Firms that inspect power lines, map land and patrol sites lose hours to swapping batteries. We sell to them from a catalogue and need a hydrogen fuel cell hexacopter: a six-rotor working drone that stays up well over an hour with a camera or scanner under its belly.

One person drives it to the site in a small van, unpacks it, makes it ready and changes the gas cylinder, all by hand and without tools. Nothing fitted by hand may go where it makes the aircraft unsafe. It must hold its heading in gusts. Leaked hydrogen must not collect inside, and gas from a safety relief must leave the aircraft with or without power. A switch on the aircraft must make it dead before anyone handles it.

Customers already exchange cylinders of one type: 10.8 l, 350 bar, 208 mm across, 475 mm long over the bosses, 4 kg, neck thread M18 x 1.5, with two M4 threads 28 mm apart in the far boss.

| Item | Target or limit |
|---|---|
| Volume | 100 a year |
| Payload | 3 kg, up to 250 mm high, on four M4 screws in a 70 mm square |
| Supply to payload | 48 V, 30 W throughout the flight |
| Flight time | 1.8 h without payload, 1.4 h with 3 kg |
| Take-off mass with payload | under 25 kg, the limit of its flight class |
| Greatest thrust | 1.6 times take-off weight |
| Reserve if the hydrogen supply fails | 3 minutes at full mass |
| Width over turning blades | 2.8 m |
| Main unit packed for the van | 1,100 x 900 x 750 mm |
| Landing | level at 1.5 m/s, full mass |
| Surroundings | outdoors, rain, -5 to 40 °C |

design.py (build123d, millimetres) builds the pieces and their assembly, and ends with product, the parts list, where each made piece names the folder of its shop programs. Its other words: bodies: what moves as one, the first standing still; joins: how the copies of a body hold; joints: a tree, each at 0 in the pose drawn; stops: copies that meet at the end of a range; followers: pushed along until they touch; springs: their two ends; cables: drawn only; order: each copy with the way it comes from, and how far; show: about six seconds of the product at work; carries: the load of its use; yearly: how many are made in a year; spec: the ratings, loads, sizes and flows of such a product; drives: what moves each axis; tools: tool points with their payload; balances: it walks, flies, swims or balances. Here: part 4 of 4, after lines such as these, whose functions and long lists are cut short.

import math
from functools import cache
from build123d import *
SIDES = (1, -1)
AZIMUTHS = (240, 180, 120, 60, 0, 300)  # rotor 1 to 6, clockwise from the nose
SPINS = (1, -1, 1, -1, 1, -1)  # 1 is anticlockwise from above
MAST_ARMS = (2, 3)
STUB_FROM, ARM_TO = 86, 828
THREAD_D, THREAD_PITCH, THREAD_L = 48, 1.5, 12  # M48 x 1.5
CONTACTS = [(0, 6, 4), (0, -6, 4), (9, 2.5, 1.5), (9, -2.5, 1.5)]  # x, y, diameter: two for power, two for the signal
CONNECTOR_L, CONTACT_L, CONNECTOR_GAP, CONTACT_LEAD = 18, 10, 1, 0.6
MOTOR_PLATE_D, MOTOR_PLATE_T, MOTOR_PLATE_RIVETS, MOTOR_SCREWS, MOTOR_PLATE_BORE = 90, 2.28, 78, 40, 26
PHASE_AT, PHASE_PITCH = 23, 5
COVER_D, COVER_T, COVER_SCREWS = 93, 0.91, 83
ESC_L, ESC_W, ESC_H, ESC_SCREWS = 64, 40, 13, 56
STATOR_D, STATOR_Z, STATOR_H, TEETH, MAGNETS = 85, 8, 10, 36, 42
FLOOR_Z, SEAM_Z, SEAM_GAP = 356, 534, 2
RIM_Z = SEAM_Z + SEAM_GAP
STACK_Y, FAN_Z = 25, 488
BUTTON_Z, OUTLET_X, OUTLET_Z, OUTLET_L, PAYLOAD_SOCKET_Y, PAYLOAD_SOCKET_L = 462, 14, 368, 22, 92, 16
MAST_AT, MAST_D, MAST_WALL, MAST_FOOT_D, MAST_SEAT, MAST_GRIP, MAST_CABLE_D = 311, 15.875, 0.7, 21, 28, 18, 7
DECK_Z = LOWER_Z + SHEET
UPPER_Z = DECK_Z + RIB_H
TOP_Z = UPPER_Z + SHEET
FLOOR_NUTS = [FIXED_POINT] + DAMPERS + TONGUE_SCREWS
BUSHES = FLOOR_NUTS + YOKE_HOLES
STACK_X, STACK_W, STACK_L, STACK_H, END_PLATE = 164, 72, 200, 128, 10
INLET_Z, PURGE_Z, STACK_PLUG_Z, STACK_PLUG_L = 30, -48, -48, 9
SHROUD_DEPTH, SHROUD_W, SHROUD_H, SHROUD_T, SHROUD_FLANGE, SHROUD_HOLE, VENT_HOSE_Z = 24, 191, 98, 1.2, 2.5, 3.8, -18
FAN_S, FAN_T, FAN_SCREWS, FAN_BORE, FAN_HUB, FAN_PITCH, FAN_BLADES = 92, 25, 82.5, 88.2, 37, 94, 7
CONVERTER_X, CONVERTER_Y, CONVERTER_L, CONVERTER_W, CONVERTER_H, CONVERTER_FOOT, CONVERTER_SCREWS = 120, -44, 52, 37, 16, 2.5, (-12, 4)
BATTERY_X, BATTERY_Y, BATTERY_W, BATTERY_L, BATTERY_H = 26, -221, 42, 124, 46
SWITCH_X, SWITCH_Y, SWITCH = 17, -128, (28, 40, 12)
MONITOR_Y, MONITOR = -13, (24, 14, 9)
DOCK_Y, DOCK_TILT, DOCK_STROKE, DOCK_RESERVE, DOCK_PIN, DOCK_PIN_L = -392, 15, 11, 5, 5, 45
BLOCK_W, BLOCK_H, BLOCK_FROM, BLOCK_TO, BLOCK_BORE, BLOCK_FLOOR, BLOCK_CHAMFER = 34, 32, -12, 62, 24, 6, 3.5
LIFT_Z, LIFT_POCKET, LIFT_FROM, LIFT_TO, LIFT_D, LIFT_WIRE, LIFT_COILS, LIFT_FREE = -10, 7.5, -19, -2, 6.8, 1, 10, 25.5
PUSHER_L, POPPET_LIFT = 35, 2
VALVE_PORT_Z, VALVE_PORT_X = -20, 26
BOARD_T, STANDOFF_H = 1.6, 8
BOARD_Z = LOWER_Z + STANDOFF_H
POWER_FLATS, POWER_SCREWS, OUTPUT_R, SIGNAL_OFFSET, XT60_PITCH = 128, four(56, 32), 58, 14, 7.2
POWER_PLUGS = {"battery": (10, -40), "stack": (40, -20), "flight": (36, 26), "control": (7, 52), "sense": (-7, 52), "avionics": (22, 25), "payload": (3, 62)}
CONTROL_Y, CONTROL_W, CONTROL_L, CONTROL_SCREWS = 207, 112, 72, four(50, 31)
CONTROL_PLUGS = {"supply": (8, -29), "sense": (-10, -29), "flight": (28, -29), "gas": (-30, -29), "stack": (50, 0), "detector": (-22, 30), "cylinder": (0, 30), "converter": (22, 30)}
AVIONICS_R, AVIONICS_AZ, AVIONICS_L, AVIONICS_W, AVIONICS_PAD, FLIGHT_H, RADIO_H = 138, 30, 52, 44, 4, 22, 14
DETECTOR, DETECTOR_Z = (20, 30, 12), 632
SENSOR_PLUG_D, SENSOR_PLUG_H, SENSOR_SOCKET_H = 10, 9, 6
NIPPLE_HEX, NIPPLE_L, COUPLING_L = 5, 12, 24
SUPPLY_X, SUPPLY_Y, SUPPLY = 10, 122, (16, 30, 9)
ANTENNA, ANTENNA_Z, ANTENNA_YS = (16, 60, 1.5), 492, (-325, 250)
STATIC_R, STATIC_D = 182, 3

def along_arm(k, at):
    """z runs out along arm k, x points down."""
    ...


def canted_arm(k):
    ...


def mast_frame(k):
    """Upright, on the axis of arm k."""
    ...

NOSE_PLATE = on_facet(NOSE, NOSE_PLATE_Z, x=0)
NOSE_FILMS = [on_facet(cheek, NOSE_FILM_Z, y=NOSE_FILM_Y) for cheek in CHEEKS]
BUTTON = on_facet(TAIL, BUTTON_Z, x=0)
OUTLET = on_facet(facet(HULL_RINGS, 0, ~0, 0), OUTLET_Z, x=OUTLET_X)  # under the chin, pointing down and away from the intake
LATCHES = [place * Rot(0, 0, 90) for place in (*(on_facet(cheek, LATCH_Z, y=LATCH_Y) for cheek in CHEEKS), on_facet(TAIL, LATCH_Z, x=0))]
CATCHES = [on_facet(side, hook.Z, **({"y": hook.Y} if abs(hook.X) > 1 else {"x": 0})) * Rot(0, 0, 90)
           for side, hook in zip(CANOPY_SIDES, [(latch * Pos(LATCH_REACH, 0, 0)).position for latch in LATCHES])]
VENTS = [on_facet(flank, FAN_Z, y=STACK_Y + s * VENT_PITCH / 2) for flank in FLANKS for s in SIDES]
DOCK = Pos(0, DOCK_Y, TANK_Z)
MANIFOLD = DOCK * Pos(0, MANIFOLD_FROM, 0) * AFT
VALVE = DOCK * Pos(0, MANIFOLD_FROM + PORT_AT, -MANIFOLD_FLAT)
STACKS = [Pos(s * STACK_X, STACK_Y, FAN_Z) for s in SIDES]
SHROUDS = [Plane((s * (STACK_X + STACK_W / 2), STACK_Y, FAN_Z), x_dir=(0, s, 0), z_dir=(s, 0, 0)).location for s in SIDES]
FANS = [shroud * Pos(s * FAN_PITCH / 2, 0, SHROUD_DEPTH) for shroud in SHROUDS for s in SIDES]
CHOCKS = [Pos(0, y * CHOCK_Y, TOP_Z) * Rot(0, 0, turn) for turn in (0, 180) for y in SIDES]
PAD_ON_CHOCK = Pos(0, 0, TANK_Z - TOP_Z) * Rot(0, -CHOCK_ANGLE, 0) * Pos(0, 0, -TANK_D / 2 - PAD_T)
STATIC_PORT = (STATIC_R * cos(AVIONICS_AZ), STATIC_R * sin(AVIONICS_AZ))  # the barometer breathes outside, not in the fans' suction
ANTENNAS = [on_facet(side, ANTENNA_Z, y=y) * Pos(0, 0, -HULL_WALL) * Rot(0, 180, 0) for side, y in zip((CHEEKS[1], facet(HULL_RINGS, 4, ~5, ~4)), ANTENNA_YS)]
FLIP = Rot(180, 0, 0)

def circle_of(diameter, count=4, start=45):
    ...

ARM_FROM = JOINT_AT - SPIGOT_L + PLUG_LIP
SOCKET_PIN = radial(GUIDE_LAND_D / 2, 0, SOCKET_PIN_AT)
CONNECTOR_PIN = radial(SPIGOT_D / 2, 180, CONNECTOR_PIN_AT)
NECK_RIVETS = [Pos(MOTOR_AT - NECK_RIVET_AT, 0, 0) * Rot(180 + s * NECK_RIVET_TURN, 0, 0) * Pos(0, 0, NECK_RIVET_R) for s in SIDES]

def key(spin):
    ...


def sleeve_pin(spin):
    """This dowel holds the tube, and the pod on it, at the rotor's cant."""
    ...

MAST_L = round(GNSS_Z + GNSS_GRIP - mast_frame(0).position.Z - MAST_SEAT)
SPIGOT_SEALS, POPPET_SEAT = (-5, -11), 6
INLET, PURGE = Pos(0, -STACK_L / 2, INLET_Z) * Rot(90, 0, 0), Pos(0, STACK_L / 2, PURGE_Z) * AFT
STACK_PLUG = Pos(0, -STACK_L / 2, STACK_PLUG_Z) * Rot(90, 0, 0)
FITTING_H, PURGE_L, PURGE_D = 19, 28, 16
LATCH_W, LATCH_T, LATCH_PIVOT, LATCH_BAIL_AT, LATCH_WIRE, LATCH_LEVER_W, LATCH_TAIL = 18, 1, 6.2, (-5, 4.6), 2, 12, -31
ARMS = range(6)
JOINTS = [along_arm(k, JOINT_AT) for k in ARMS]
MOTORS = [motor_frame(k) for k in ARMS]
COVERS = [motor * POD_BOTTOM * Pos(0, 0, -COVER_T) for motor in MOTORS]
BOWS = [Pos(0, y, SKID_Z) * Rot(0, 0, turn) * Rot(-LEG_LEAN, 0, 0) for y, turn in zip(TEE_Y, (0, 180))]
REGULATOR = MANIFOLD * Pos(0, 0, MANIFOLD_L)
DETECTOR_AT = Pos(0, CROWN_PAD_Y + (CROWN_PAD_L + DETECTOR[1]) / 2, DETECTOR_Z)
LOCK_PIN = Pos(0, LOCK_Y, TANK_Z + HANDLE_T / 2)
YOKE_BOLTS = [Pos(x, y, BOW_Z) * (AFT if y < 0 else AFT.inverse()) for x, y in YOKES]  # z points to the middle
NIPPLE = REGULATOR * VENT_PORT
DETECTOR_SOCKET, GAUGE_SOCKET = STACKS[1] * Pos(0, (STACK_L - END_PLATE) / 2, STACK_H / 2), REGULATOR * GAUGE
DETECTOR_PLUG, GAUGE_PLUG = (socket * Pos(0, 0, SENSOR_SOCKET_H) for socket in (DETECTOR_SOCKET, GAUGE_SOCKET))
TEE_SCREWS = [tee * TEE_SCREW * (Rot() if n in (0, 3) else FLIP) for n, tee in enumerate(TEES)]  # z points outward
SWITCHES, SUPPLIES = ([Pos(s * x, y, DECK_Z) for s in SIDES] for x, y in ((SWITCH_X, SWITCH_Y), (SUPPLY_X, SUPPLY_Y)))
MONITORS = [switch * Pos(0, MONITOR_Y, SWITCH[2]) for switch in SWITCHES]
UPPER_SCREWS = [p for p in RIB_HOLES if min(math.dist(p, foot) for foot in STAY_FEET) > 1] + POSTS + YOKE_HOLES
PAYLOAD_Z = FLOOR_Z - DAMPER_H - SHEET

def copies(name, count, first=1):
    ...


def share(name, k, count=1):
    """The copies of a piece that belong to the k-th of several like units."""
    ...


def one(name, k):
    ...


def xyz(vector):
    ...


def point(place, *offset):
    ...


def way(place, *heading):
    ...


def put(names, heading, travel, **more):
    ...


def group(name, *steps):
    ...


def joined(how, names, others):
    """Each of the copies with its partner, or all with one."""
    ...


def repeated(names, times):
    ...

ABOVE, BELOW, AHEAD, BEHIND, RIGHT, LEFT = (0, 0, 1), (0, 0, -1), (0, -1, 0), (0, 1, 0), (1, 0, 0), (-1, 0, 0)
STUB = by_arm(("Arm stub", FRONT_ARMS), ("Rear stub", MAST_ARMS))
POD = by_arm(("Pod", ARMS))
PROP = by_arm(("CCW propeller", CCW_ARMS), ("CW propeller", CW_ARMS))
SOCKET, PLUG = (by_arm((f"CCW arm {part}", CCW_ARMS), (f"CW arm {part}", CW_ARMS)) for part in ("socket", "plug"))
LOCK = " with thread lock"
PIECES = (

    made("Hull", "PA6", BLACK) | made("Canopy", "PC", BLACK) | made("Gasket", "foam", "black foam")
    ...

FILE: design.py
def motor_fixed(k):
    return [one("Motor base", k), one("Motor stator", k)] + share("Motor bearing outer ring", k, 2)


def motor_turning(k):
    return [one(name, k) for name in ("Motor rotor", "Motor wave washer", "Motor shaft screw")] + share("Motor bearing inner ring", k, 2)


BODIES = {"frame": ["Hull-1"], "dock": ["Dock block-1"], "lock pin": ["Lock pin-1"],
          "canopy": ["Canopy-1", "Rim strip-1", "Vent mesh-1", "Crown pad-1", "Hydrogen detector-1"] + copies("Catch plate", 3) + copies("Catch rivet", 6) + copies("Catch washer", 6),
          "manifold": ["Manifold-1", "Pusher-1", f"Stop screw{LOCK}-1", "Supply valve-1"], "poppet": ["Poppet-1"],
          "cylinder": ["Cylinder-1", "Regulator-1", "Neck seal-1", "Handle-1", "Vent nipple-1", "Vent coupling-1", "Sensor socket-2", "Sensor plug-2"] + copies("Dome guard", 2) + copies("Spigot seal", 2) + copies("Handle washer", 2) + copies("Handle screw" + LOCK, 2)}
for k in ARMS:
    BODIES[f"arm {k + 1}"] = ([POD[k], PLUG[k]] + [one(name, k) for name in ("Arm tube", "Socket seal", "Collar ring", "Arm connector", "Motor plate", "Pod cover", "Speed controller")]
                              + [copy for name in ("Cover insert", "Plate rivet", "Plate washer", "Motor screw" + LOCK, "Cover screw" + LOCK) for copy in share(name, k, 4)]
                              + [copy for name in ("Controller screw" + LOCK, "Plug pin", "Neck rivet") for copy in share(name, k, 2)] + motor_fixed(k))
    BODIES[f"collar {k + 1}"] = [one("Collar", k)]
    BODIES[f"rotor {k + 1}"] = motor_turning(k) + [one("Rain cap", k), PROP[k], one("Clamp plate", k)] + share("Hub screw" + LOCK, k, 4)
BODIES |= {f"fan {n + 1}": [one("Fan rotor", n)] for n in range(4)}
BODIES |= {f"{part} {n + 1}": [one(f"Latch {part}", n)] for n in range(3) for part in ("lever", "bail")}

JOINS = (
    joined("glue", ["Gasket-1", "Intake grille-1", "Tail grille-1", "Floor bush-1"] + copies("Mast foot", 2) + copies("Antenna", 2) + copies("Nose film", 2), "Hull-1")
    + joined("glue", ["Rim strip-1", "Vent mesh-1", "Crown pad-1"], "Canopy-1") + joined("glue", copies("Main switch", 2) + copies("Avionics supply", 2), "Lower plate-1")
    + joined("snap", copies("Louvre", 4), "Hull-1")
    + joined("stake", copies("Latch rivet", 6), copies("Latch washer", 6)) + joined("stake", copies("Catch rivet", 6), copies("Catch washer", 6))
    + joined("press", copies("Floor nut", len(FLOOR_NUTS)) + copies("Tray nut", 2) + copies("Converter nut", 4) + copies("Standoff", 8), "Lower plate-1")
    + joined("press", copies("Stack nut", 8), "Upper plate-1") + joined("press", copies("Payload nut", 4), "Payload plate-1") + joined("press", copies("Tail nut", 2), "Tail bracket-1")
    + joined("press", copies("Chock insert", 8), repeated(copies("Chock", 4), 2)) + joined("glue", copies("Chock pad", 4), copies("Chock", 4))
    + joined("press", copies("Fan insert", 8), repeated(copies("Fan shroud", 2), 4))
    + joined("glue", copies("Tee", 4), copies("Skid", 2) * 2)
    + joined("glue", copies("Skid ferrule", 2), copies("Skid", 2)) + joined("press", copies("Skid plug", 4), copies("Skid", 2) * 2)
    + joined("glue", copies("Mast", 2) * 2, copies("Mast foot", 2) + copies("GNSS receiver", 2))
    + joined("glue", copies("Avionics pad", 2) * 2, ["Lower plate-1", "Lower plate-1", "Flight controller-1", "Radio-1"])
    + joined("glue", copies("Battery monitor", 2) + copies("Sensor socket", 2), copies("Main switch", 2) + ["Stack-2", "Regulator-1"]) + joined("magnet", copies("Sensor plug", 2), copies("Sensor socket", 2))
    + [["Hydrogen detector-1", "Crown pad-1", "glue"], ["Dock pin-1", "Dock bracket-1", "press"]]
    + joined("glue", copies("Dome guard", 2), "Cylinder-1"))
for k in ARMS:
    JOINS += (joined("glue", [SOCKET[k]] + [one(name, k) for name in ("Inner rib", "Outer rib", "Stub connector")], STUB[k])
              + joined("glue", share("Shear web", k, 2) * 2, repeated([one("Inner rib", k), one("Outer rib", k)], 2))
              + joined("glue", [POD[k], PLUG[k], one("Arm connector", k)], one("Arm tube", k)) + joined("stake", share("Neck rivet", k, 2), one("Arm tube", k))
              + joined("glue", [one("Rib pin", k), one("Socket pin", k)] + share("Plug pin", k, 2), [one("Inner rib", k), SOCKET[k], PLUG[k], PLUG[k]])
              + joined("press", share("Cover insert", k, 4), POD[k]) + joined("stake", share("Plate rivet", k, 4), share("Plate washer", k, 4))
              + [[one("Motor plate", k), POD[k], "glue"], [one("Key pin", k), SOCKET[k], "press"], [one("Edge bush", k), STUB[k], "press"]])

ARM_PULL, LATCH_SWING, CANOPY_LIFT, LOCK_PULL = 45, 130, 160, 110
COLLAR_OFF = 360 * ARM_PULL / THREAD_PITCH
UNLATCHED = {f"{part} {n + 1}": angle for n in range(3) for part, angle in (("bail", LATCH_SWING), ("lever", 60))}
UNCOVERED = UNLATCHED | {"canopy": CANOPY_LIFT}
UNLOCKED = UNCOVERED | {"lock pin": LOCK_PULL}
DOCK_OPEN = UNLOCKED | {"manifold": DOCK_STROKE}
# Shut, the canopy is held by its three latches and the cylinder by fixing bar and lock pin, and the pin by its balls; the hand holds all three only once they are free
# With the cylinder out, the manifold goes on past 0 by DOCK_RESERVE, to the other end of the stop screw's slot
MOVES = [{"name": "canopy", "type": "slide", "on": "frame", "moves": "canopy", "at": [0, 0, RIM_Z], "axis": ABOVE, "range": [0, CANOPY_LIFT], "comes_out": True, "after": UNLATCHED, "holds_by": "hand"},
         {"name": "dock", "type": "hinge", "on": "frame", "moves": "dock", "at": point(DOCK), "axis": RIGHT, "range": [0, DOCK_TILT], "after": DOCK_OPEN},
         {"name": "manifold", "type": "slide", "on": "dock", "moves": "manifold", "at": point(MANIFOLD), "axis": AHEAD, "range": [0, DOCK_STROKE], "after": UNLOCKED},
         {"name": "lock pin", "type": "slide", "on": "frame", "moves": "lock pin", "at": point(LOCK_PIN), "axis": ABOVE, "range": [0, LOCK_PULL], "comes_out": True, "after": UNCOVERED,
          "holds_by": "hand"},
         {"name": "cylinder", "type": "slide", "on": "manifold", "moves": "cylinder", "at": point(REGULATOR), "axis": BEHIND, "range": [0, 40], "comes_out": True,
          "after": DOCK_OPEN | {"dock": DOCK_TILT}, "holds_by": "hand"},
         {"name": "poppet", "type": "slide", "on": "cylinder", "moves": "poppet", "at": point(REGULATOR), "axis": AHEAD, "range": [0, POPPET_LIFT]}]
for k in ARMS:
    n = k + 1
    MOVES += [{"name": f"arm {n}", "type": "slide", "on": "frame", "moves": f"arm {n}", "at": point(JOINTS[k]), "axis": way(JOINTS[k]), "range": [0, ARM_PULL], "comes_out": True,
               "after": {f"collar {n}": COLLAR_OFF}},
              {"name": f"collar {n}", "type": "screw", "on": "frame", "moves": f"collar {n}", "at": point(JOINTS[k]), "axis": way(JOINTS[k]), "pitch": THREAD_PITCH,
               "range": [0, COLLAR_OFF], "comes_out": True, "holds_by": [one("Collar ring", k), one("Collar", k)]},
              {"name": f"rotor {n}", "type": "hinge", "on": f"arm {n}", "moves": f"rotor {n}", "at": point(MOTORS[k], 0, 0, STATOR_Z), "axis": way(MOTORS[k])}]
MOVES += [{"name": f"fan {n + 1}", "type": "hinge", "on": "frame", "moves": f"fan {n + 1}", "at": point(fan, 0, 0, FAN_T / 2), "axis": way(fan)} for n, fan in enumerate(FANS)]
for n, latch in enumerate(LATCHES, 1):
    MOVES += [{"name": f"lever {n}", "type": "hinge", "on": "frame", "moves": f"lever {n}", "at": point(latch, 0, 0, LATCH_PIVOT), "axis": way(latch, 0, 1, 0), "range": [0, LATCH_SWING],
               "after": {f"bail {n}": LATCH_SWING}},
              {"name": f"bail {n}", "type": "hinge", "on": f"lever {n}", "moves": f"bail {n}", "at": point(latch, LATCH_BAIL_AT[0], 0, LATCH_BAIL_AT[1]), "axis": way(latch, 0, -1, 0),
               "range": [0, LATCH_SWING], "slack": True, "after": {"canopy": CANOPY_LIFT}}]


def stub_steps(k):
    joint = JOINTS[k]
    return [group(f"stub {k + 1}", SOCKET[k], put(one("Key pin", k), way(joint * key(SPINS[k])), 10), put(one("Flare seal", k), way(joint, 0, 0, -1), 30),
                  put(STUB[k], way(joint, 0, 0, -1), 45), put(one("Stub connector", k), way(joint), 60),
                  put(one("Socket pin", k), way(joint * SOCKET_PIN), 12), put(one("Edge bush", k), way(joint, 0, 0, -1), 10)),
            put(f"@stub {k + 1}", way(joint), 290), put(one("Rib pin", k), ABOVE, 140)]


def arm_steps(k):
    n, out, inward = k + 1, way(JOINTS[k]), way(JOINTS[k], 0, 0, -1)
    up, down, cover_up, cover_down = way(MOTORS[k]), way(MOTORS[k] * FLIP), way(COVERS[k]), way(COVERS[k] * FLIP)
    pins = [put(pin, way(JOINTS[k] * place), 10) for pin, place in zip(share("Plug pin", k, 2), (sleeve_pin(SPINS[k]), CONNECTOR_PIN))]
    rivets = [put(rivet, way(canted_arm(k) * place), 12) for rivet, place in zip(share("Neck rivet", k, 2), NECK_RIVETS)]
    washers = [{"put": [name], "path": [way(MOTORS[k], 0, 0, -3), way(MOTORS[k], -x / 2, -y / 2, 0), way(MOTORS[k], 0, 0, 25)]} for name, (x, y) in zip(share("Plate washer", k, 4), circle_of(MOTOR_PLATE_RIVETS))]
    return [group(f"coupling {n}", PLUG[k], put(one("Socket seal", k), inward, 45), put(one("Collar ring", k), out, 35), put(one("Collar", k), out, 55)),
            group(f"cover {n}", one("Pod cover", k), put(one("Speed controller", k), cover_up, 20), put(share("Controller screw" + LOCK, k, 2), cover_down, 15)),
            group(f"arm {n}", POD[k], put(share("Cover insert", k, 4), cover_down, 15),
                  put(one("Arm tube", k), inward, 130), *rivets, put(one("Arm connector", k), inward, 30), put(f"@coupling {n}", inward, 90), *pins,
                  *washers, put(one("Motor plate", k), up, 15), put(share("Plate rivet", k, 4), up, 15), put(motor_fixed(k) + motor_turning(k), up, 30),
                  put(share("Motor screw" + LOCK, k, 4), down, 100), put(f"@cover {n}", cover_down, 30), put(share("Cover screw" + LOCK, k, 4), cover_down, 15)),
            put(f"@arm {n}", out, 60),
            put(one("Rain cap", k), up, 40), put(PROP[k], up, 20), put(one("Clamp plate", k), up, 15), put(share("Hub screw" + LOCK, k, 4), up, 35)]


def stack_steps(n):
    out, stack = way(SHROUDS[n]), STACKS[n]
    return [group(f"shroud {n + 1}", one("Fan shroud", n), put(share("Fan insert", n, 4), out, 15)),
            group(f"power module {n + 1}", one("Stack", n), put(one("Gas fitting", n), way(stack * INLET), 15), put(one("Purge valve", n), way(stack * PURGE), 15),
                  put(f"@shroud {n + 1}", out, 20), put(share("Shroud screw" + LOCK, n, 4), out, 40),
                  *[put([one("Fan frame", fan), one("Fan rotor", fan)], out, 20) for fan in (2 * n, 2 * n + 1)],
                  put(one("Outlet duct", n), out, 20), put(share("Fan screw" + LOCK, n, 4), out, 40)),
            put(f"@power module {n + 1}", ABOVE, 160), put(share("Stack screw" + LOCK, n, 4), ABOVE, 150)]


def catch_steps(n):
    out = way(CATCHES[n])
    return [put(one("Catch plate", n), out, 15), put(share("Catch washer", n, 2), way(CATCHES[n] * FLIP), 10), put(share("Catch rivet", n, 2), out, 15)]


def latch_steps(n):
    out = way(LATCHES[n])
    return [put([one(f"Latch {part}", n) for part in ("base", "lever", "bail")], out, 25), {"put": share("Latch washer", n, 2), "path": [way(LATCHES[n], 0, 0, -30), [0, 0, 70]]},
            put(share("Latch rivet", n, 2), out, 25)]


ORDER = [
    {"put": ["Hull-1"]}, put(copies("Floor bush", len(BUSHES)), ABOVE, 200),
    put("Payload socket-1", BELOW, 25), put("Panel nut-3", ABOVE, 200), put("Vent outlet-1", way(OUTLET), 30), {"put": ["Panel nut-2"], "path": [way(OUTLET, 0, 0, -40), [0, 0, 150]]},
    group("lower frame", "Lower plate-1", put(copies("Floor nut", len(FLOOR_NUTS)), ABOVE, 10), put(copies("Tray nut", 2) + copies("Converter nut", 4) + copies("Standoff", 8), BELOW, 15),
          put(copies("Inner rib", 6) + copies("Outer rib", 6) + copies("Frame post", 4), ABOVE, 20), put(copies("Lower screw" + LOCK, 28), BELOW, 15),
          put(copies("Shear web", 12), ABOVE, 55)),
    put("@lower frame", ABOVE, 200), put(copies("Tongue washer", 2), BELOW, 15), put(copies("Tongue screw" + LOCK, 2) + [f"Middle screw{LOCK}-1"], BELOW, 15),
    put(copies("Gear rib", 4), ABOVE, 200), put(copies("Leg yoke", 4), BELOW, 20), put(copies("Yoke screw" + LOCK, 8), BELOW, 25), put(copies("Leg bow", 2), BELOW, 30),
    *[step for n, place in enumerate(YOKE_BOLTS) for step in (put(one("Yoke bolt", n), way(place), 45), put(one("Yoke nut", n), way(place * FLIP), 15))],
    *[put(one("Tee", n), way(BOWS[n // 2] * FLIP), 35) for n in range(4)],
    *[step for n, place in enumerate(TEE_SCREWS) for step in (put(one("Tee screw", n), way(place), 35), put(one("Tee nut", n), way(place * FLIP), 10))],
    put(copies("Skid", 2), BEHIND, 650), put(copies("Skid ferrule", 2), AHEAD, 300),
    put(copies("Skid plug", 2), AHEAD, 20), put(copies("Skid plug", 2, 3), BEHIND, 20),
    *[step for k in ARMS for step in stub_steps(k)],
    put(copies("Damper", 4), BELOW, 20), group("payload mount", "Payload plate-1", put(copies("Payload nut", 4), ABOVE, 10)),
    put("@payload mount", BELOW, 20), put(copies("Damper screw" + LOCK, 4), BELOW, 15),
    put(["Power board-1", "Control board-1", "Battery tray-1"] + [copy for name in ("Converter", "Avionics pad", "Main switch", "Avionics supply") for copy in copies(name, 2)], ABOVE, 190),
    put(copies("Board screw" + LOCK, 8) + copies("Converter screw" + LOCK, 4) + copies("Tray screw" + LOCK, 2) + copies("Battery monitor", 2) + ["Flight controller-1", "Radio-1"], ABOVE, 190),
    *[group(f"chock {n + 1}", one("Chock", n), put(share("Chock insert", n, 2), BELOW, 10), put(one("Chock pad", n), way(chock * PAD_ON_CHOCK), 10)) for n, chock in enumerate(CHOCKS)],
    group("upper frame", "Upper plate-1", put(copies("Stack nut", 8), BELOW, 10), *[put(f"@chock {n + 1}", ABOVE, 15) for n in range(4)], put(copies("Chock screw" + LOCK, 8), BELOW, 15)),
    put("@upper frame", ABOVE, 140), put(copies("Upper screw" + LOCK, len(UPPER_SCREWS)), ABOVE, 140),
    *stack_steps(0), *stack_steps(1), put("Sensor socket-1", ABOVE, 20), put("Sensor plug-1", ABOVE, 20),
    *[{"put": [one("Antenna", n)], "path": [way(place, 0, 0, 35), [0, 0, 90]]} for n, place in enumerate(ANTENNAS)],
    *[step for n in range(3) for step in latch_steps(n)],
    group("manifold", "Manifold-1", put("Pusher-1", AHEAD, 45), put("Supply valve-1", BELOW, 15)),
    group("dock", "Dock bracket-1", put("Lift spring-1", BEHIND, 35), put("Dock block-1", BEHIND, 30), put("Dock pin-1", RIGHT, 55),
          put("Push spring-1", BEHIND, 55), put("@manifold", BEHIND, 35), put(f"Stop screw{LOCK}-1", ABOVE, 15),
          {"put": ["Nose stay-1"], "path": [[0, 0, -3], [0, -60, 0]]}, put(copies("Stay screw" + LOCK, 2), BELOW, 15), put(copies("Guide pin", 4), way(NOSE_PLATE), 15)),
    {"put": ["@dock"], "path": [[0, 35, 0], [0, 0, 140]]}, put("Nose plate-1", way(NOSE_PLATE), 15), put(copies("Nose screw" + LOCK, 4), way(NOSE_PLATE), 20),
    put("Stop button-1", way(BUTTON), 25), {"put": ["Panel nut-1"], "path": [way(BUTTON, 0, 0, -50), [0, 0, 100]]},
    group("tail bracket", "Tail bracket-1", put(copies("Tail nut", 2), BELOW, 8), put(copies("Guide pin", 2, 5), way(BUTTON), 15)),
    {"put": ["@tail bracket"], "path": [[0, -25, 0], [0, 0, 70]]}, put(copies("Tail washer", 2), way(BUTTON), 15), put(copies("Tail screw" + LOCK, 2), way(BUTTON), 15),
    put("Tail stay-1", ABOVE, 140), put(copies("Stay screw" + LOCK, 4, 3), ABOVE, 140),
    *[put(one("Louvre", n), way(vent), 40) for n, vent in enumerate(VENTS)], put(["Intake grille-1", "Tail grille-1"], BELOW, 20),
    *[put(one("Nose film", n), way(film), 20) for n, film in enumerate(NOSE_FILMS)],
    put(copies("Mast foot", 2), ABOVE, 20), put(copies("Mast", 2), ABOVE, 30), put(copies("GNSS receiver", 2), ABOVE, 30),
    put("Gasket-1", ABOVE, 20), put(copies("Battery", 2), ABOVE, 190), {"put": ["Battery strap-1"], "in_place": "wound"},
    group("cylinder", ["Cylinder-1"] + copies("Dome guard", 2), put("Neck seal-1", AHEAD, 10), put(["Regulator-1", "Poppet-1"], AHEAD, 30), put(copies("Spigot seal", 2), AHEAD, 25),
          put(["Vent nipple-1", "Vent coupling-1"], BELOW, 15), put("Sensor socket-2", BELOW, 15), put("Sensor plug-2", BELOW, 15), put("Handle-1", BEHIND, 15), put(copies("Handle washer", 2), BEHIND, 10), put(copies("Handle screw" + LOCK, 2), BEHIND, 20)),
    {"put": ["@cylinder"], "path": [[0, 18, 0], [0, 0, 160]]}, put("Fixing bar-1", ABOVE, 40), put(copies("Bar screw" + LOCK, 2), ABOVE, 35), put("Lock pin-1", ABOVE, 45),
    group("canopy", "Canopy-1", *[step for n in range(3) for step in catch_steps(n)],
          put(["Rim strip-1", "Vent mesh-1", "Crown pad-1"], BELOW, 130), put("Hydrogen detector-1", BELOW, 130)),
    put("@canopy", ABOVE, 130, aside={one("Latch bail", n): way(latch, 0, 0, 20) for n, latch in enumerate(LATCHES)}),  # the bails are swung open for it
    *[step for k in ARMS for step in arm_steps(k)]]


def cable(d, finish, body, *corners, start=None):
    """Straight runs from corner to corner with round bends; start names the body that carries the first run."""
    corners = [Vector(corner) for corner in corners]
    runs = [(b - a).normalized() for a, b in zip(corners, corners[1:])]
    through = [(corners[0], runs[0])]
    for corner, before, after in zip(corners[1:], runs, runs[1:]):
        tangent = max(BEND * d * math.tan(math.radians(before.get_angle(after) / 2)), 1.5 * d)
        through += [(corner - before * tangent, before), (corner + after * tangent, after)]
    through.append((corners[-1], runs[-1]))
    return {"d": d, "finish": finish + " rubber", "through": [[start if start and n < 2 else body, xyz(p), xyz(heading)] for n, (p, heading) in enumerate(through)]}


def polar(radius, azimuth, z, across=0):
    return point(Rot(0, 0, azimuth), radius, across, z)


def from_plug(x, y, z, rise):
    """The first two corners of a cable that leaves an upright plug."""
    return [(x, y, BOARD_Z + BOARD_T + rise), (x, y, z)]


def power_plug(name, z, side=1, pin=(0, 0), rise=4):
    x, y = POWER_PLUGS[name]
    return from_plug(side * (x + pin[0]), y + pin[1], z, rise)


def control_plug(name, z, side=1, pin=0):
    x, y = CONTROL_PLUGS[name]
    return from_plug(side * x, CONTROL_Y + y + pin, z, 5)


# Rails: a 44 to 50 V bus from two stacks and two batteries (44.4 V, 60 A peak each, fused inside), joined on the power board.
#   Each battery feeds it through a monitor and a main switch of its own. The monitor has a shunt, reads every cell and the thermistor on the cells' side of the pack's protection,
#     and reports by CAN straight to the flight controller, which won't arm on a flat, tripped or missing pack and lands on a low one.
#   Each stack (70 V idle, 48 V at 29 A) feeds it through a buck-boost converter that holds 50 V and draws 29 A at most, an ideal diode and a shunt.
#   The bus feeds six speed controllers, each through a 30 A fuse (14 AWG and XT30 through stub, connector and arm), with three phase leads to its motor.
#     A propeller takes 1.3 N m and 9 A in hover, and 2.4 N m and 23 A at 75 N; the motor's 3 N m is for speeding up, at part speed.
#   5 V, 3 A twice, from two avionics supplies, each on a 1 A fuse of its own: either carries the flight controller, and through it radio and both GNSS receivers.
#   48 V, 2 A: the payload socket, on a fuse of its own; its other six poles are CAN from the flight controller and Ethernet to the radio.
#   Through a 3 A fuse the bus feeds the control board, which only runs the fuel cell; if it fails, the gas shuts and the batteries land the aircraft.
#     48 V, a 1.5 A fuse and a low-side switch for each stack's two fans (0.42 A each).
#     12 V, 1 A: supply valve and two purge valves, each on a low-side switch.
#     5 V, 0.2 A: cylinder and line pressure sensors, thermistors, hydrogen detector, and the converters' enable lines.
#     It reads each stack's voltage from its tap: a stack that sags is purged, and under 42 V its converter is switched off.
# The flight controller's six throttle lines cross the power board and run beside the power leads. The motors have no brake and no encoder.
# Each pole of the stop button closes the remote loop of one main switch and one converter. Pressed, it leaves bus, drives and gas valve without power;
#   one broken loop takes only its own side off the bus.
# Power and phase leads are drawn core by core; every other electric cable holds both leads and its signals in one sheath.
# The leads of detector and cylinder end in magnetic plugs, and the detector's has a loop that outlasts the canopy's lift; their board plugs stay in.
# Relief valve and heat relief device discharge through a braided hose and the outlet under the chin, with or without power. The transducer's lead is tied to that hose,
#   and the gas valve stays shut until it is plugged in. Both come off before the cylinder is tilted, and here travel with it
# The looms are tied to ribs and posts, and their ties and board plugs are not drawn
BEND, PLUG_Z, LOOM_Z, OVER_Z = 3.6, BOARD_Z + BOARD_T + 2.5, UPPER_Z - 9, TOP_Z + 14
POLES = ((1, "red"), (-1, "black"))
CABLES = []
for k in ARMS:
    stub, arm, cover = (lambda at, x, y: point(along_arm(k, at), x, y, 0)), f"arm {k + 1}", COVERS[k]
    for d, finish, across, (x, y) in [(3.3, colour, -s * 2.5, (0, -s * CONTACTS[0][1])) for s, colour in POLES] + [(2.4, "white", SIGNAL_OFFSET, (CONTACTS[2][0], 0))]:
        CABLES += [cable(d, finish, "frame", polar(OUTPUT_R, AZIMUTHS[k], PLUG_Z, across), polar(OUTPUT_R + 15, AZIMUTHS[k], PLUG_Z, across), stub(STUB_FROM + 18, x, y), stub(ARM_FROM - CONNECTOR_GAP - CONNECTOR_L, x, y)),
                   cable(d, finish, arm, stub(ARM_FROM + CONNECTOR_L, x, y), stub(ARM_TO - 20, x, y), stub(ARM_TO + 30, -4, y), point(cover, -14, y, 30), point(cover, -14, y, COVER_T + ESC_H))]
    CABLES += [cable(3, "black", arm, point(cover, 22, y, COVER_T + ESC_H), point(cover, 22, y, 28), point(MOTORS[k], PHASE_AT + 2, y, -16), point(MOTORS[k], PHASE_AT + 2, y, 0)) for y in (-PHASE_PITCH, 0, PHASE_PITCH)]

flight = lambda across, z=DECK_Z + 14: [polar(AVIONICS_R - AVIONICS_L / 2 - back, AVIONICS_AZ, z, across) for back in (30, 0)]
for s, stack, switch, monitor, supply in zip(SIDES, STACKS, SWITCHES, MONITORS, SUPPLIES):
    fan_x, fan_z = s * (STACK_X + STACK_W / 2 + SHROUD_DEPTH + FAN_T / 2), FAN_Z - FAN_S / 2
    on_switch = lambda x, y: [point(switch, s * x, y, LOOM_Z - DECK_Z), point(switch, s * x, y, SWITCH[2])]
    tap, low, converter_end = s * (CONVERTER_X - 20), DECK_Z + CONVERTER_H / 2, s * (CONVERTER_X - CONVERTER_L / 2)
    for pole, colour in POLES:
        pin, socket = pole * XT60_PITCH / 2, point(stack * STACK_PLUG, s * pole * XT60_PITCH / 2, 0, STACK_PLUG_L)
        lead_x, lead_y = s * (CONVERTER_X + 14 + pin), socket[1] - 40
        CABLES += [cable(4.3, colour, "frame", (s * (SWITCH_X + pin), BATTERY_Y + BATTERY_L / 2, LOOM_Z), point(monitor, s * pin, 0, LOOM_Z - DECK_Z - SWITCH[2]), point(monitor, s * pin, 0, MONITOR[2])),
                   cable(4.3, colour, "frame", *power_plug("battery", LOOM_Z, s, (pin, 0), 12), *on_switch(pin - 4, 14)),
                   cable(4.3, colour, "frame", *power_plug("stack", LOOM_Z, s, (0, pin), 12), (tap, CONVERTER_Y + 1.6 * pin, LOOM_Z), (tap, CONVERTER_Y + 1.6 * pin, DECK_Z + CONVERTER_H)),
                   cable(4.3, colour, "frame", (lead_x, CONVERTER_Y - CONVERTER_W / 2, low), (lead_x, lead_y, low), (socket[0], lead_y, socket[2]), socket)]
    loop = [point(BUTTON, s * 3, 0, -18), point(BUTTON, s * 3, 0, -50), (s * 3, 255, LOOM_Z + 4)]
    CABLES += [cable(3, "white", "frame", (s * (SWITCH_X + 9), BATTERY_Y + BATTERY_L / 2, LOOM_Z - 4), point(monitor, s * 9, 0, LOOM_Z - 4 - DECK_Z - SWITCH[2]), point(monitor, s * 9, 0, MONITOR[2])),
               cable(2.4, "grey", "frame", point(monitor, s * 10, MONITOR[1] / 2, 5), point(monitor, s * 10, 14, 5), (s * 21, -100, LOOM_Z + 5), (s * 21, -60, LOOM_Z + 5), (48 + 2 * s, 8, LOOM_Z + 5), *flight(-17 + 2 * s, DECK_Z + 21)),
               cable(2.4, "black", "frame", *loop, (s * 3, -90, LOOM_Z + 4), *on_switch(-9, 2)),
               cable(2.4, "black", "frame", *on_switch(-11, -4)[::-1], (s * 6, -62, LOOM_Z), (s * 72, -46, LOOM_Z), (s * 72, -46, low), (converter_end, -46, low)),
               cable(2, "grey", "frame", *control_plug("converter", LOOM_Z - 4, 1, s), (s * 10, 70, LOOM_Z - 4), (s * 72, -36, LOOM_Z - 4), (s * 72, -36, low), (converter_end, -36, low)),
               cable(2.6, "red", "frame", *power_plug("avionics", 394, s), point(supply, 0, -10, 394 - DECK_Z), point(supply, 0, -10, SUPPLY[2])),
               cable(2.6, "red", "frame", point(supply, 0, 8, SUPPLY[2]), point(supply, 0, 8, 400 - DECK_Z), (20, 64 + 3 * s, 400), *flight(15 + 2 * s))]
    for n, y in enumerate((STACK_Y + FAN_PITCH / 2, STACK_Y - FAN_PITCH / 2)):
        CABLES.append(cable(2.6, "black", "frame", *control_plug("stack", OVER_Z, s, 5 * n - 8.75), (s * 150, 172 + 5 * n, OVER_Z), (fan_x + s * 5 * n, 126 + 5 * n, OVER_Z), (fan_x + s * 5 * n, y, OVER_Z), (fan_x + s * 5 * n, y, fan_z)))
    purge, vent = stack * PURGE, point(stack * PURGE, 0, -PURGE_D / 2 - 4, PURGE_L - 10)
    duct = (s * (STACK_X + STACK_W / 2 + SHROUD_DEPTH / 2), STACK_Y + SHROUD_W / 2 - 4, FAN_Z + VENT_HOSE_Z)
    outlet, inlet = point(VALVE, s * VALVE_PORT_X, 0, VALVE_PORT_Z), point(stack * INLET, 0, 0, 4)
    CABLES += [cable(1.6, "red", "frame", *control_plug("stack", OVER_Z + 20, s, 10), (s * 110, 215, OVER_Z + 20), point(stack, -s * 28, STACK_L / 2 + 40, 0), point(stack, -s * 28, STACK_L / 2, 0)),
               cable(2.6, "blue", "frame", *control_plug("stack", OVER_Z + 10, s, 1.25), point(purge, 0, 0, PURGE_L + 28), point(purge, 0, 0, PURGE_L)),
               cable(2.4, "white", "frame", *control_plug("stack", OVER_Z + 15, s, 6.25), (s * 110, 210, OVER_Z + 15), point(stack, -s * 22, STACK_L / 2 + 40, -24), point(stack, -s * 22, STACK_L / 2, -24)),
               cable(4, "white", "frame", vent, (vent[0], vent[1], duct[2]), (duct[0], vent[1], duct[2]), duct),
               cable(6, "white", "frame", outlet, (s * 56, outlet[1], outlet[2]), (s * 92, -240, 470), (s * 122, -138, inlet[2]), (inlet[0], -112, inlet[2]), inlet, start="manifold")]
GAS_LOOM = lambda z: [(-80, -262, z + 11), (-111, -155, z), (-111, 165, z)]
for n, (d, colour) in enumerate(((1.6, "red"), (1.6, "black"), (2.4, "grey"))):  # the supply valve's coil, and its pressure sensor
    x, z, (plug_x, plug_y) = 4 * n - 2, OVER_Z - 7 + 3 * n, CONTROL_PLUGS["gas"]
    lead = [point(VALVE, x, 0, VALVE_PORT_Z - 36)] if n < 2 else [point(VALVE, 0, y, VALVE_PORT_Z) for y in (-22, -36)]
    CABLES.append(cable(d, colour, "frame", *lead, (*lead[-1][:2], z + 11), *GAS_LOOM(z), *from_plug(plug_x + (-5, -2.5, 2.5)[n], CONTROL_Y + plug_y, z, 5)[::-1], start="manifold"))
radio = lambda out, across: polar(AVIONICS_R + AVIONICS_L / 2 + out, 180 - AVIONICS_AZ, DECK_Z + 13, across)
feed = lambda place: [point(place, 0, -ANTENNA[1] / 2 - below, ANTENNA[2] + out) for below, out in ((14, 8), (-4, 0))]
radio_plug = lambda back, across=0: polar(AVIONICS_R - AVIONICS_L / 2 - back, 180 - AVIONICS_AZ, DECK_Z + 12, across)
gauge, coupling = point(GAUGE_PLUG, 0, 0, SENSOR_PLUG_H), point(NIPPLE, 0, 0, NIPPLE_HEX + COUPLING_L)
payload = lambda x, y, z: [(x, PAYLOAD_SOCKET_Y + y, z), (x, PAYLOAD_SOCKET_Y + y, FLOOR_Z + PAYLOAD_SOCKET_L)]
beside = lambda out: point(DETECTOR_PLUG, SENSOR_PLUG_D / 2 + out, 0, SENSOR_PLUG_H / 2)
behind = lambda out: point(DETECTOR_SOCKET, 0, SENSOR_PLUG_D / 2 + out, SENSOR_SOCKET_H / 2)
CABLES += [cable(4, "black", "frame", *power_plug("control", 392), *control_plug("supply", 392)[::-1]),
           cable(3, "grey", "frame", *power_plug("sense", 392), *control_plug("sense", 392)[::-1]),
           cable(3, "grey", "frame", *power_plug("flight", 390), *flight(-14)),
           cable(3, "grey", "frame", *control_plug("flight", 398), (14, 76, 398), *flight(14, DECK_Z + 21)),
           cable(3, "grey", "frame", radio_plug(0), radio_plug(30), (-30, 60, 404), (30, 60, 404), *flight(7)),
           cable(2.6, "grey", "frame", point(DETECTOR_AT, 0, DETECTOR[1] / 2, 4), point(DETECTOR_AT, 0, 48, 4), (-62, 178, 602), (-98, 205, 490), (-120, 160, 555), beside(40), beside(0), start="canopy"),
           cable(2.6, "grey", "frame", behind(0), behind(20), (-125, 200, 465), (-88, 245, 440), *control_plug("detector", 420)[::-1]),
           cable(8, "grey", "frame", coupling, (*coupling[:2], 430), point(OUTLET, 0, 0, -64), point(OUTLET, 0, 0, -OUTLET_L), start="cylinder"),
           cable(2.6, "red", "frame", *power_plug("payload", 390), *payload(0, -3, 390)),
           cable(2.4, "grey", "frame", *payload(2, 2, 387)[::-1], (24, 66, 387), *flight(20, DECK_Z + 21)),
           cable(2.4, "blue", "frame", *payload(-2, 2, 387)[::-1], (-24, 66, 387), radio_plug(30, -12), radio_plug(0, -12)),
           cable(2.4, "grey", "frame", gauge, (*gauge[:2], OVER_Z + 13), *GAS_LOOM(OVER_Z + 2), (-85, 225, OVER_Z + 2), *control_plug("cylinder", OVER_Z + 2)[::-1], start="cylinder"),
           cable(1.8, "black", "frame", radio(0, 8), radio(25, 8), (-210, 84, 392), (-214, 60, 432), (-214, -100, 432), (-120, -200, 445), *feed(ANTENNAS[0])),
           cable(1.8, "black", "frame", radio(0, -8), radio(25, -8), (-150, 165, 405), (-110, 215, 440), *feed(ANTENNAS[1])),
           cable(STATIC_D, "white", "frame", polar(AVIONICS_R + AVIONICS_L / 2, AVIONICS_AZ, DECK_Z + 16), (*STATIC_PORT, DECK_Z + 16), (*STATIC_PORT, FLOOR_Z))]
for k, across, cross in zip(MAST_ARMS, (-7, 0), ([(0, 44, 396)], [])):
    CABLES.append(cable(3, "grey", "frame", point(mast_frame(k), 0, 0, MAST_SEAT + MAST_L), point(mast_frame(k), 0, 0, 4), point(along_arm(k, MAST_AT - 60), -9, 0, 0), point(along_arm(k, STUB_FROM - 16), -9, 0, 0),
                        *cross, *flight(across, DECK_Z + 21)))

ROTOR_SPEED, FAN_SPEED, ROTOR_THRUST, PAYLOAD_KG = 3700 * 6, 7000 * 6, 75, 3
SPIN_UP = lambda turns: {f"rotor {k + 1}": SPINS[k] * 360 * turns for k in ARMS} | {f"fan {n + 1}": 360 * turns for n in range(4)}

product = {
    "name": "Hydrogen fuel cell hexacopter drone",
    "yearly": 100,
    "pieces": PIECES,
    "bodies": BODIES,
    "joins": JOINS,
    "joints": MOVES,
    "stops": [{"joint": "dock", "at": DOCK_TILT, "between": ["Dock block-1", "Dock bracket-1"]},
              {"joint": "manifold", "at": DOCK_STROKE, "between": [f"Stop screw{LOCK}-1", "Dock block-1"]},
              {"joint": "manifold", "at": 0, "between": ["Handle-1", "Fixing bar-1"]}],
    "followers": [{"joint": "poppet", "between": ["Poppet-1", "Pusher-1"], "toward": 1}],
    "springs": [{"copy": "Lift spring-1", "from": ["frame", point(DOCK, 0, LIFT_FROM, LIFT_Z)], "to": ["dock", point(DOCK, 0, LIFT_TO, LIFT_Z)]},
                {"copy": "Push spring-1", "from": ["dock", point(DOCK, 0, BLOCK_FLOOR, 0)], "to": ["manifold", point(MANIFOLD)]}],
    "drives": [{"joint": f"rotor {k + 1}", "by": [one("Motor stator", k), one("Motor rotor", k)], "rated": 1.6, "peak": 3, "speed": ROTOR_SPEED, "brake": False} for k in ARMS]
    + [{"joint": f"fan {n + 1}", "by": [one("Fan frame", n), one("Fan rotor", n)], "rated": 0.019, "peak": 0.03, "speed": FAN_SPEED, "brake": False} for n in range(4)],
    "tools": [{"on": "Payload plate-1", "at": [0, 0, PAYLOAD_Z], "payload_kg": PAYLOAD_KG}],
    "balances": True,
    "cables": CABLES,
    "order": ORDER,
    "show": [{"move": SPIN_UP(1), "seconds": 1.5}, {"move": SPIN_UP(12), "seconds": 4.5, "steady": True}],
    "carries": [{"on": ["Payload plate-1"], "newtons": 10 * PAYLOAD_KG}],
    # The mass is an estimate: 24.9 kg at take-off, less the payload. It takes in 0.8 kg of cables, board parts and hydrogen
    "spec": {"grams": 21900, "volts": 48, "watts": 2600, "run_hours": 1.8, "use": "outdoor", "celsius": [-5, 40],
             "flows": [{"of": "hydrogen", "bar": 0.8, "in": point(REGULATOR, 0, 0, POPPET_SEAT + 14), "out": point(VALVE, VALVE_PORT_X - 2, 0, VALVE_PORT_Z), "bore": 2}],
             "loads": [{"on": one("Motor plate", k), "newtons": ROTOR_THRUST, "way": way(MOTORS[k]), "at": point(MOTORS[k])} for k in ARMS]},
}
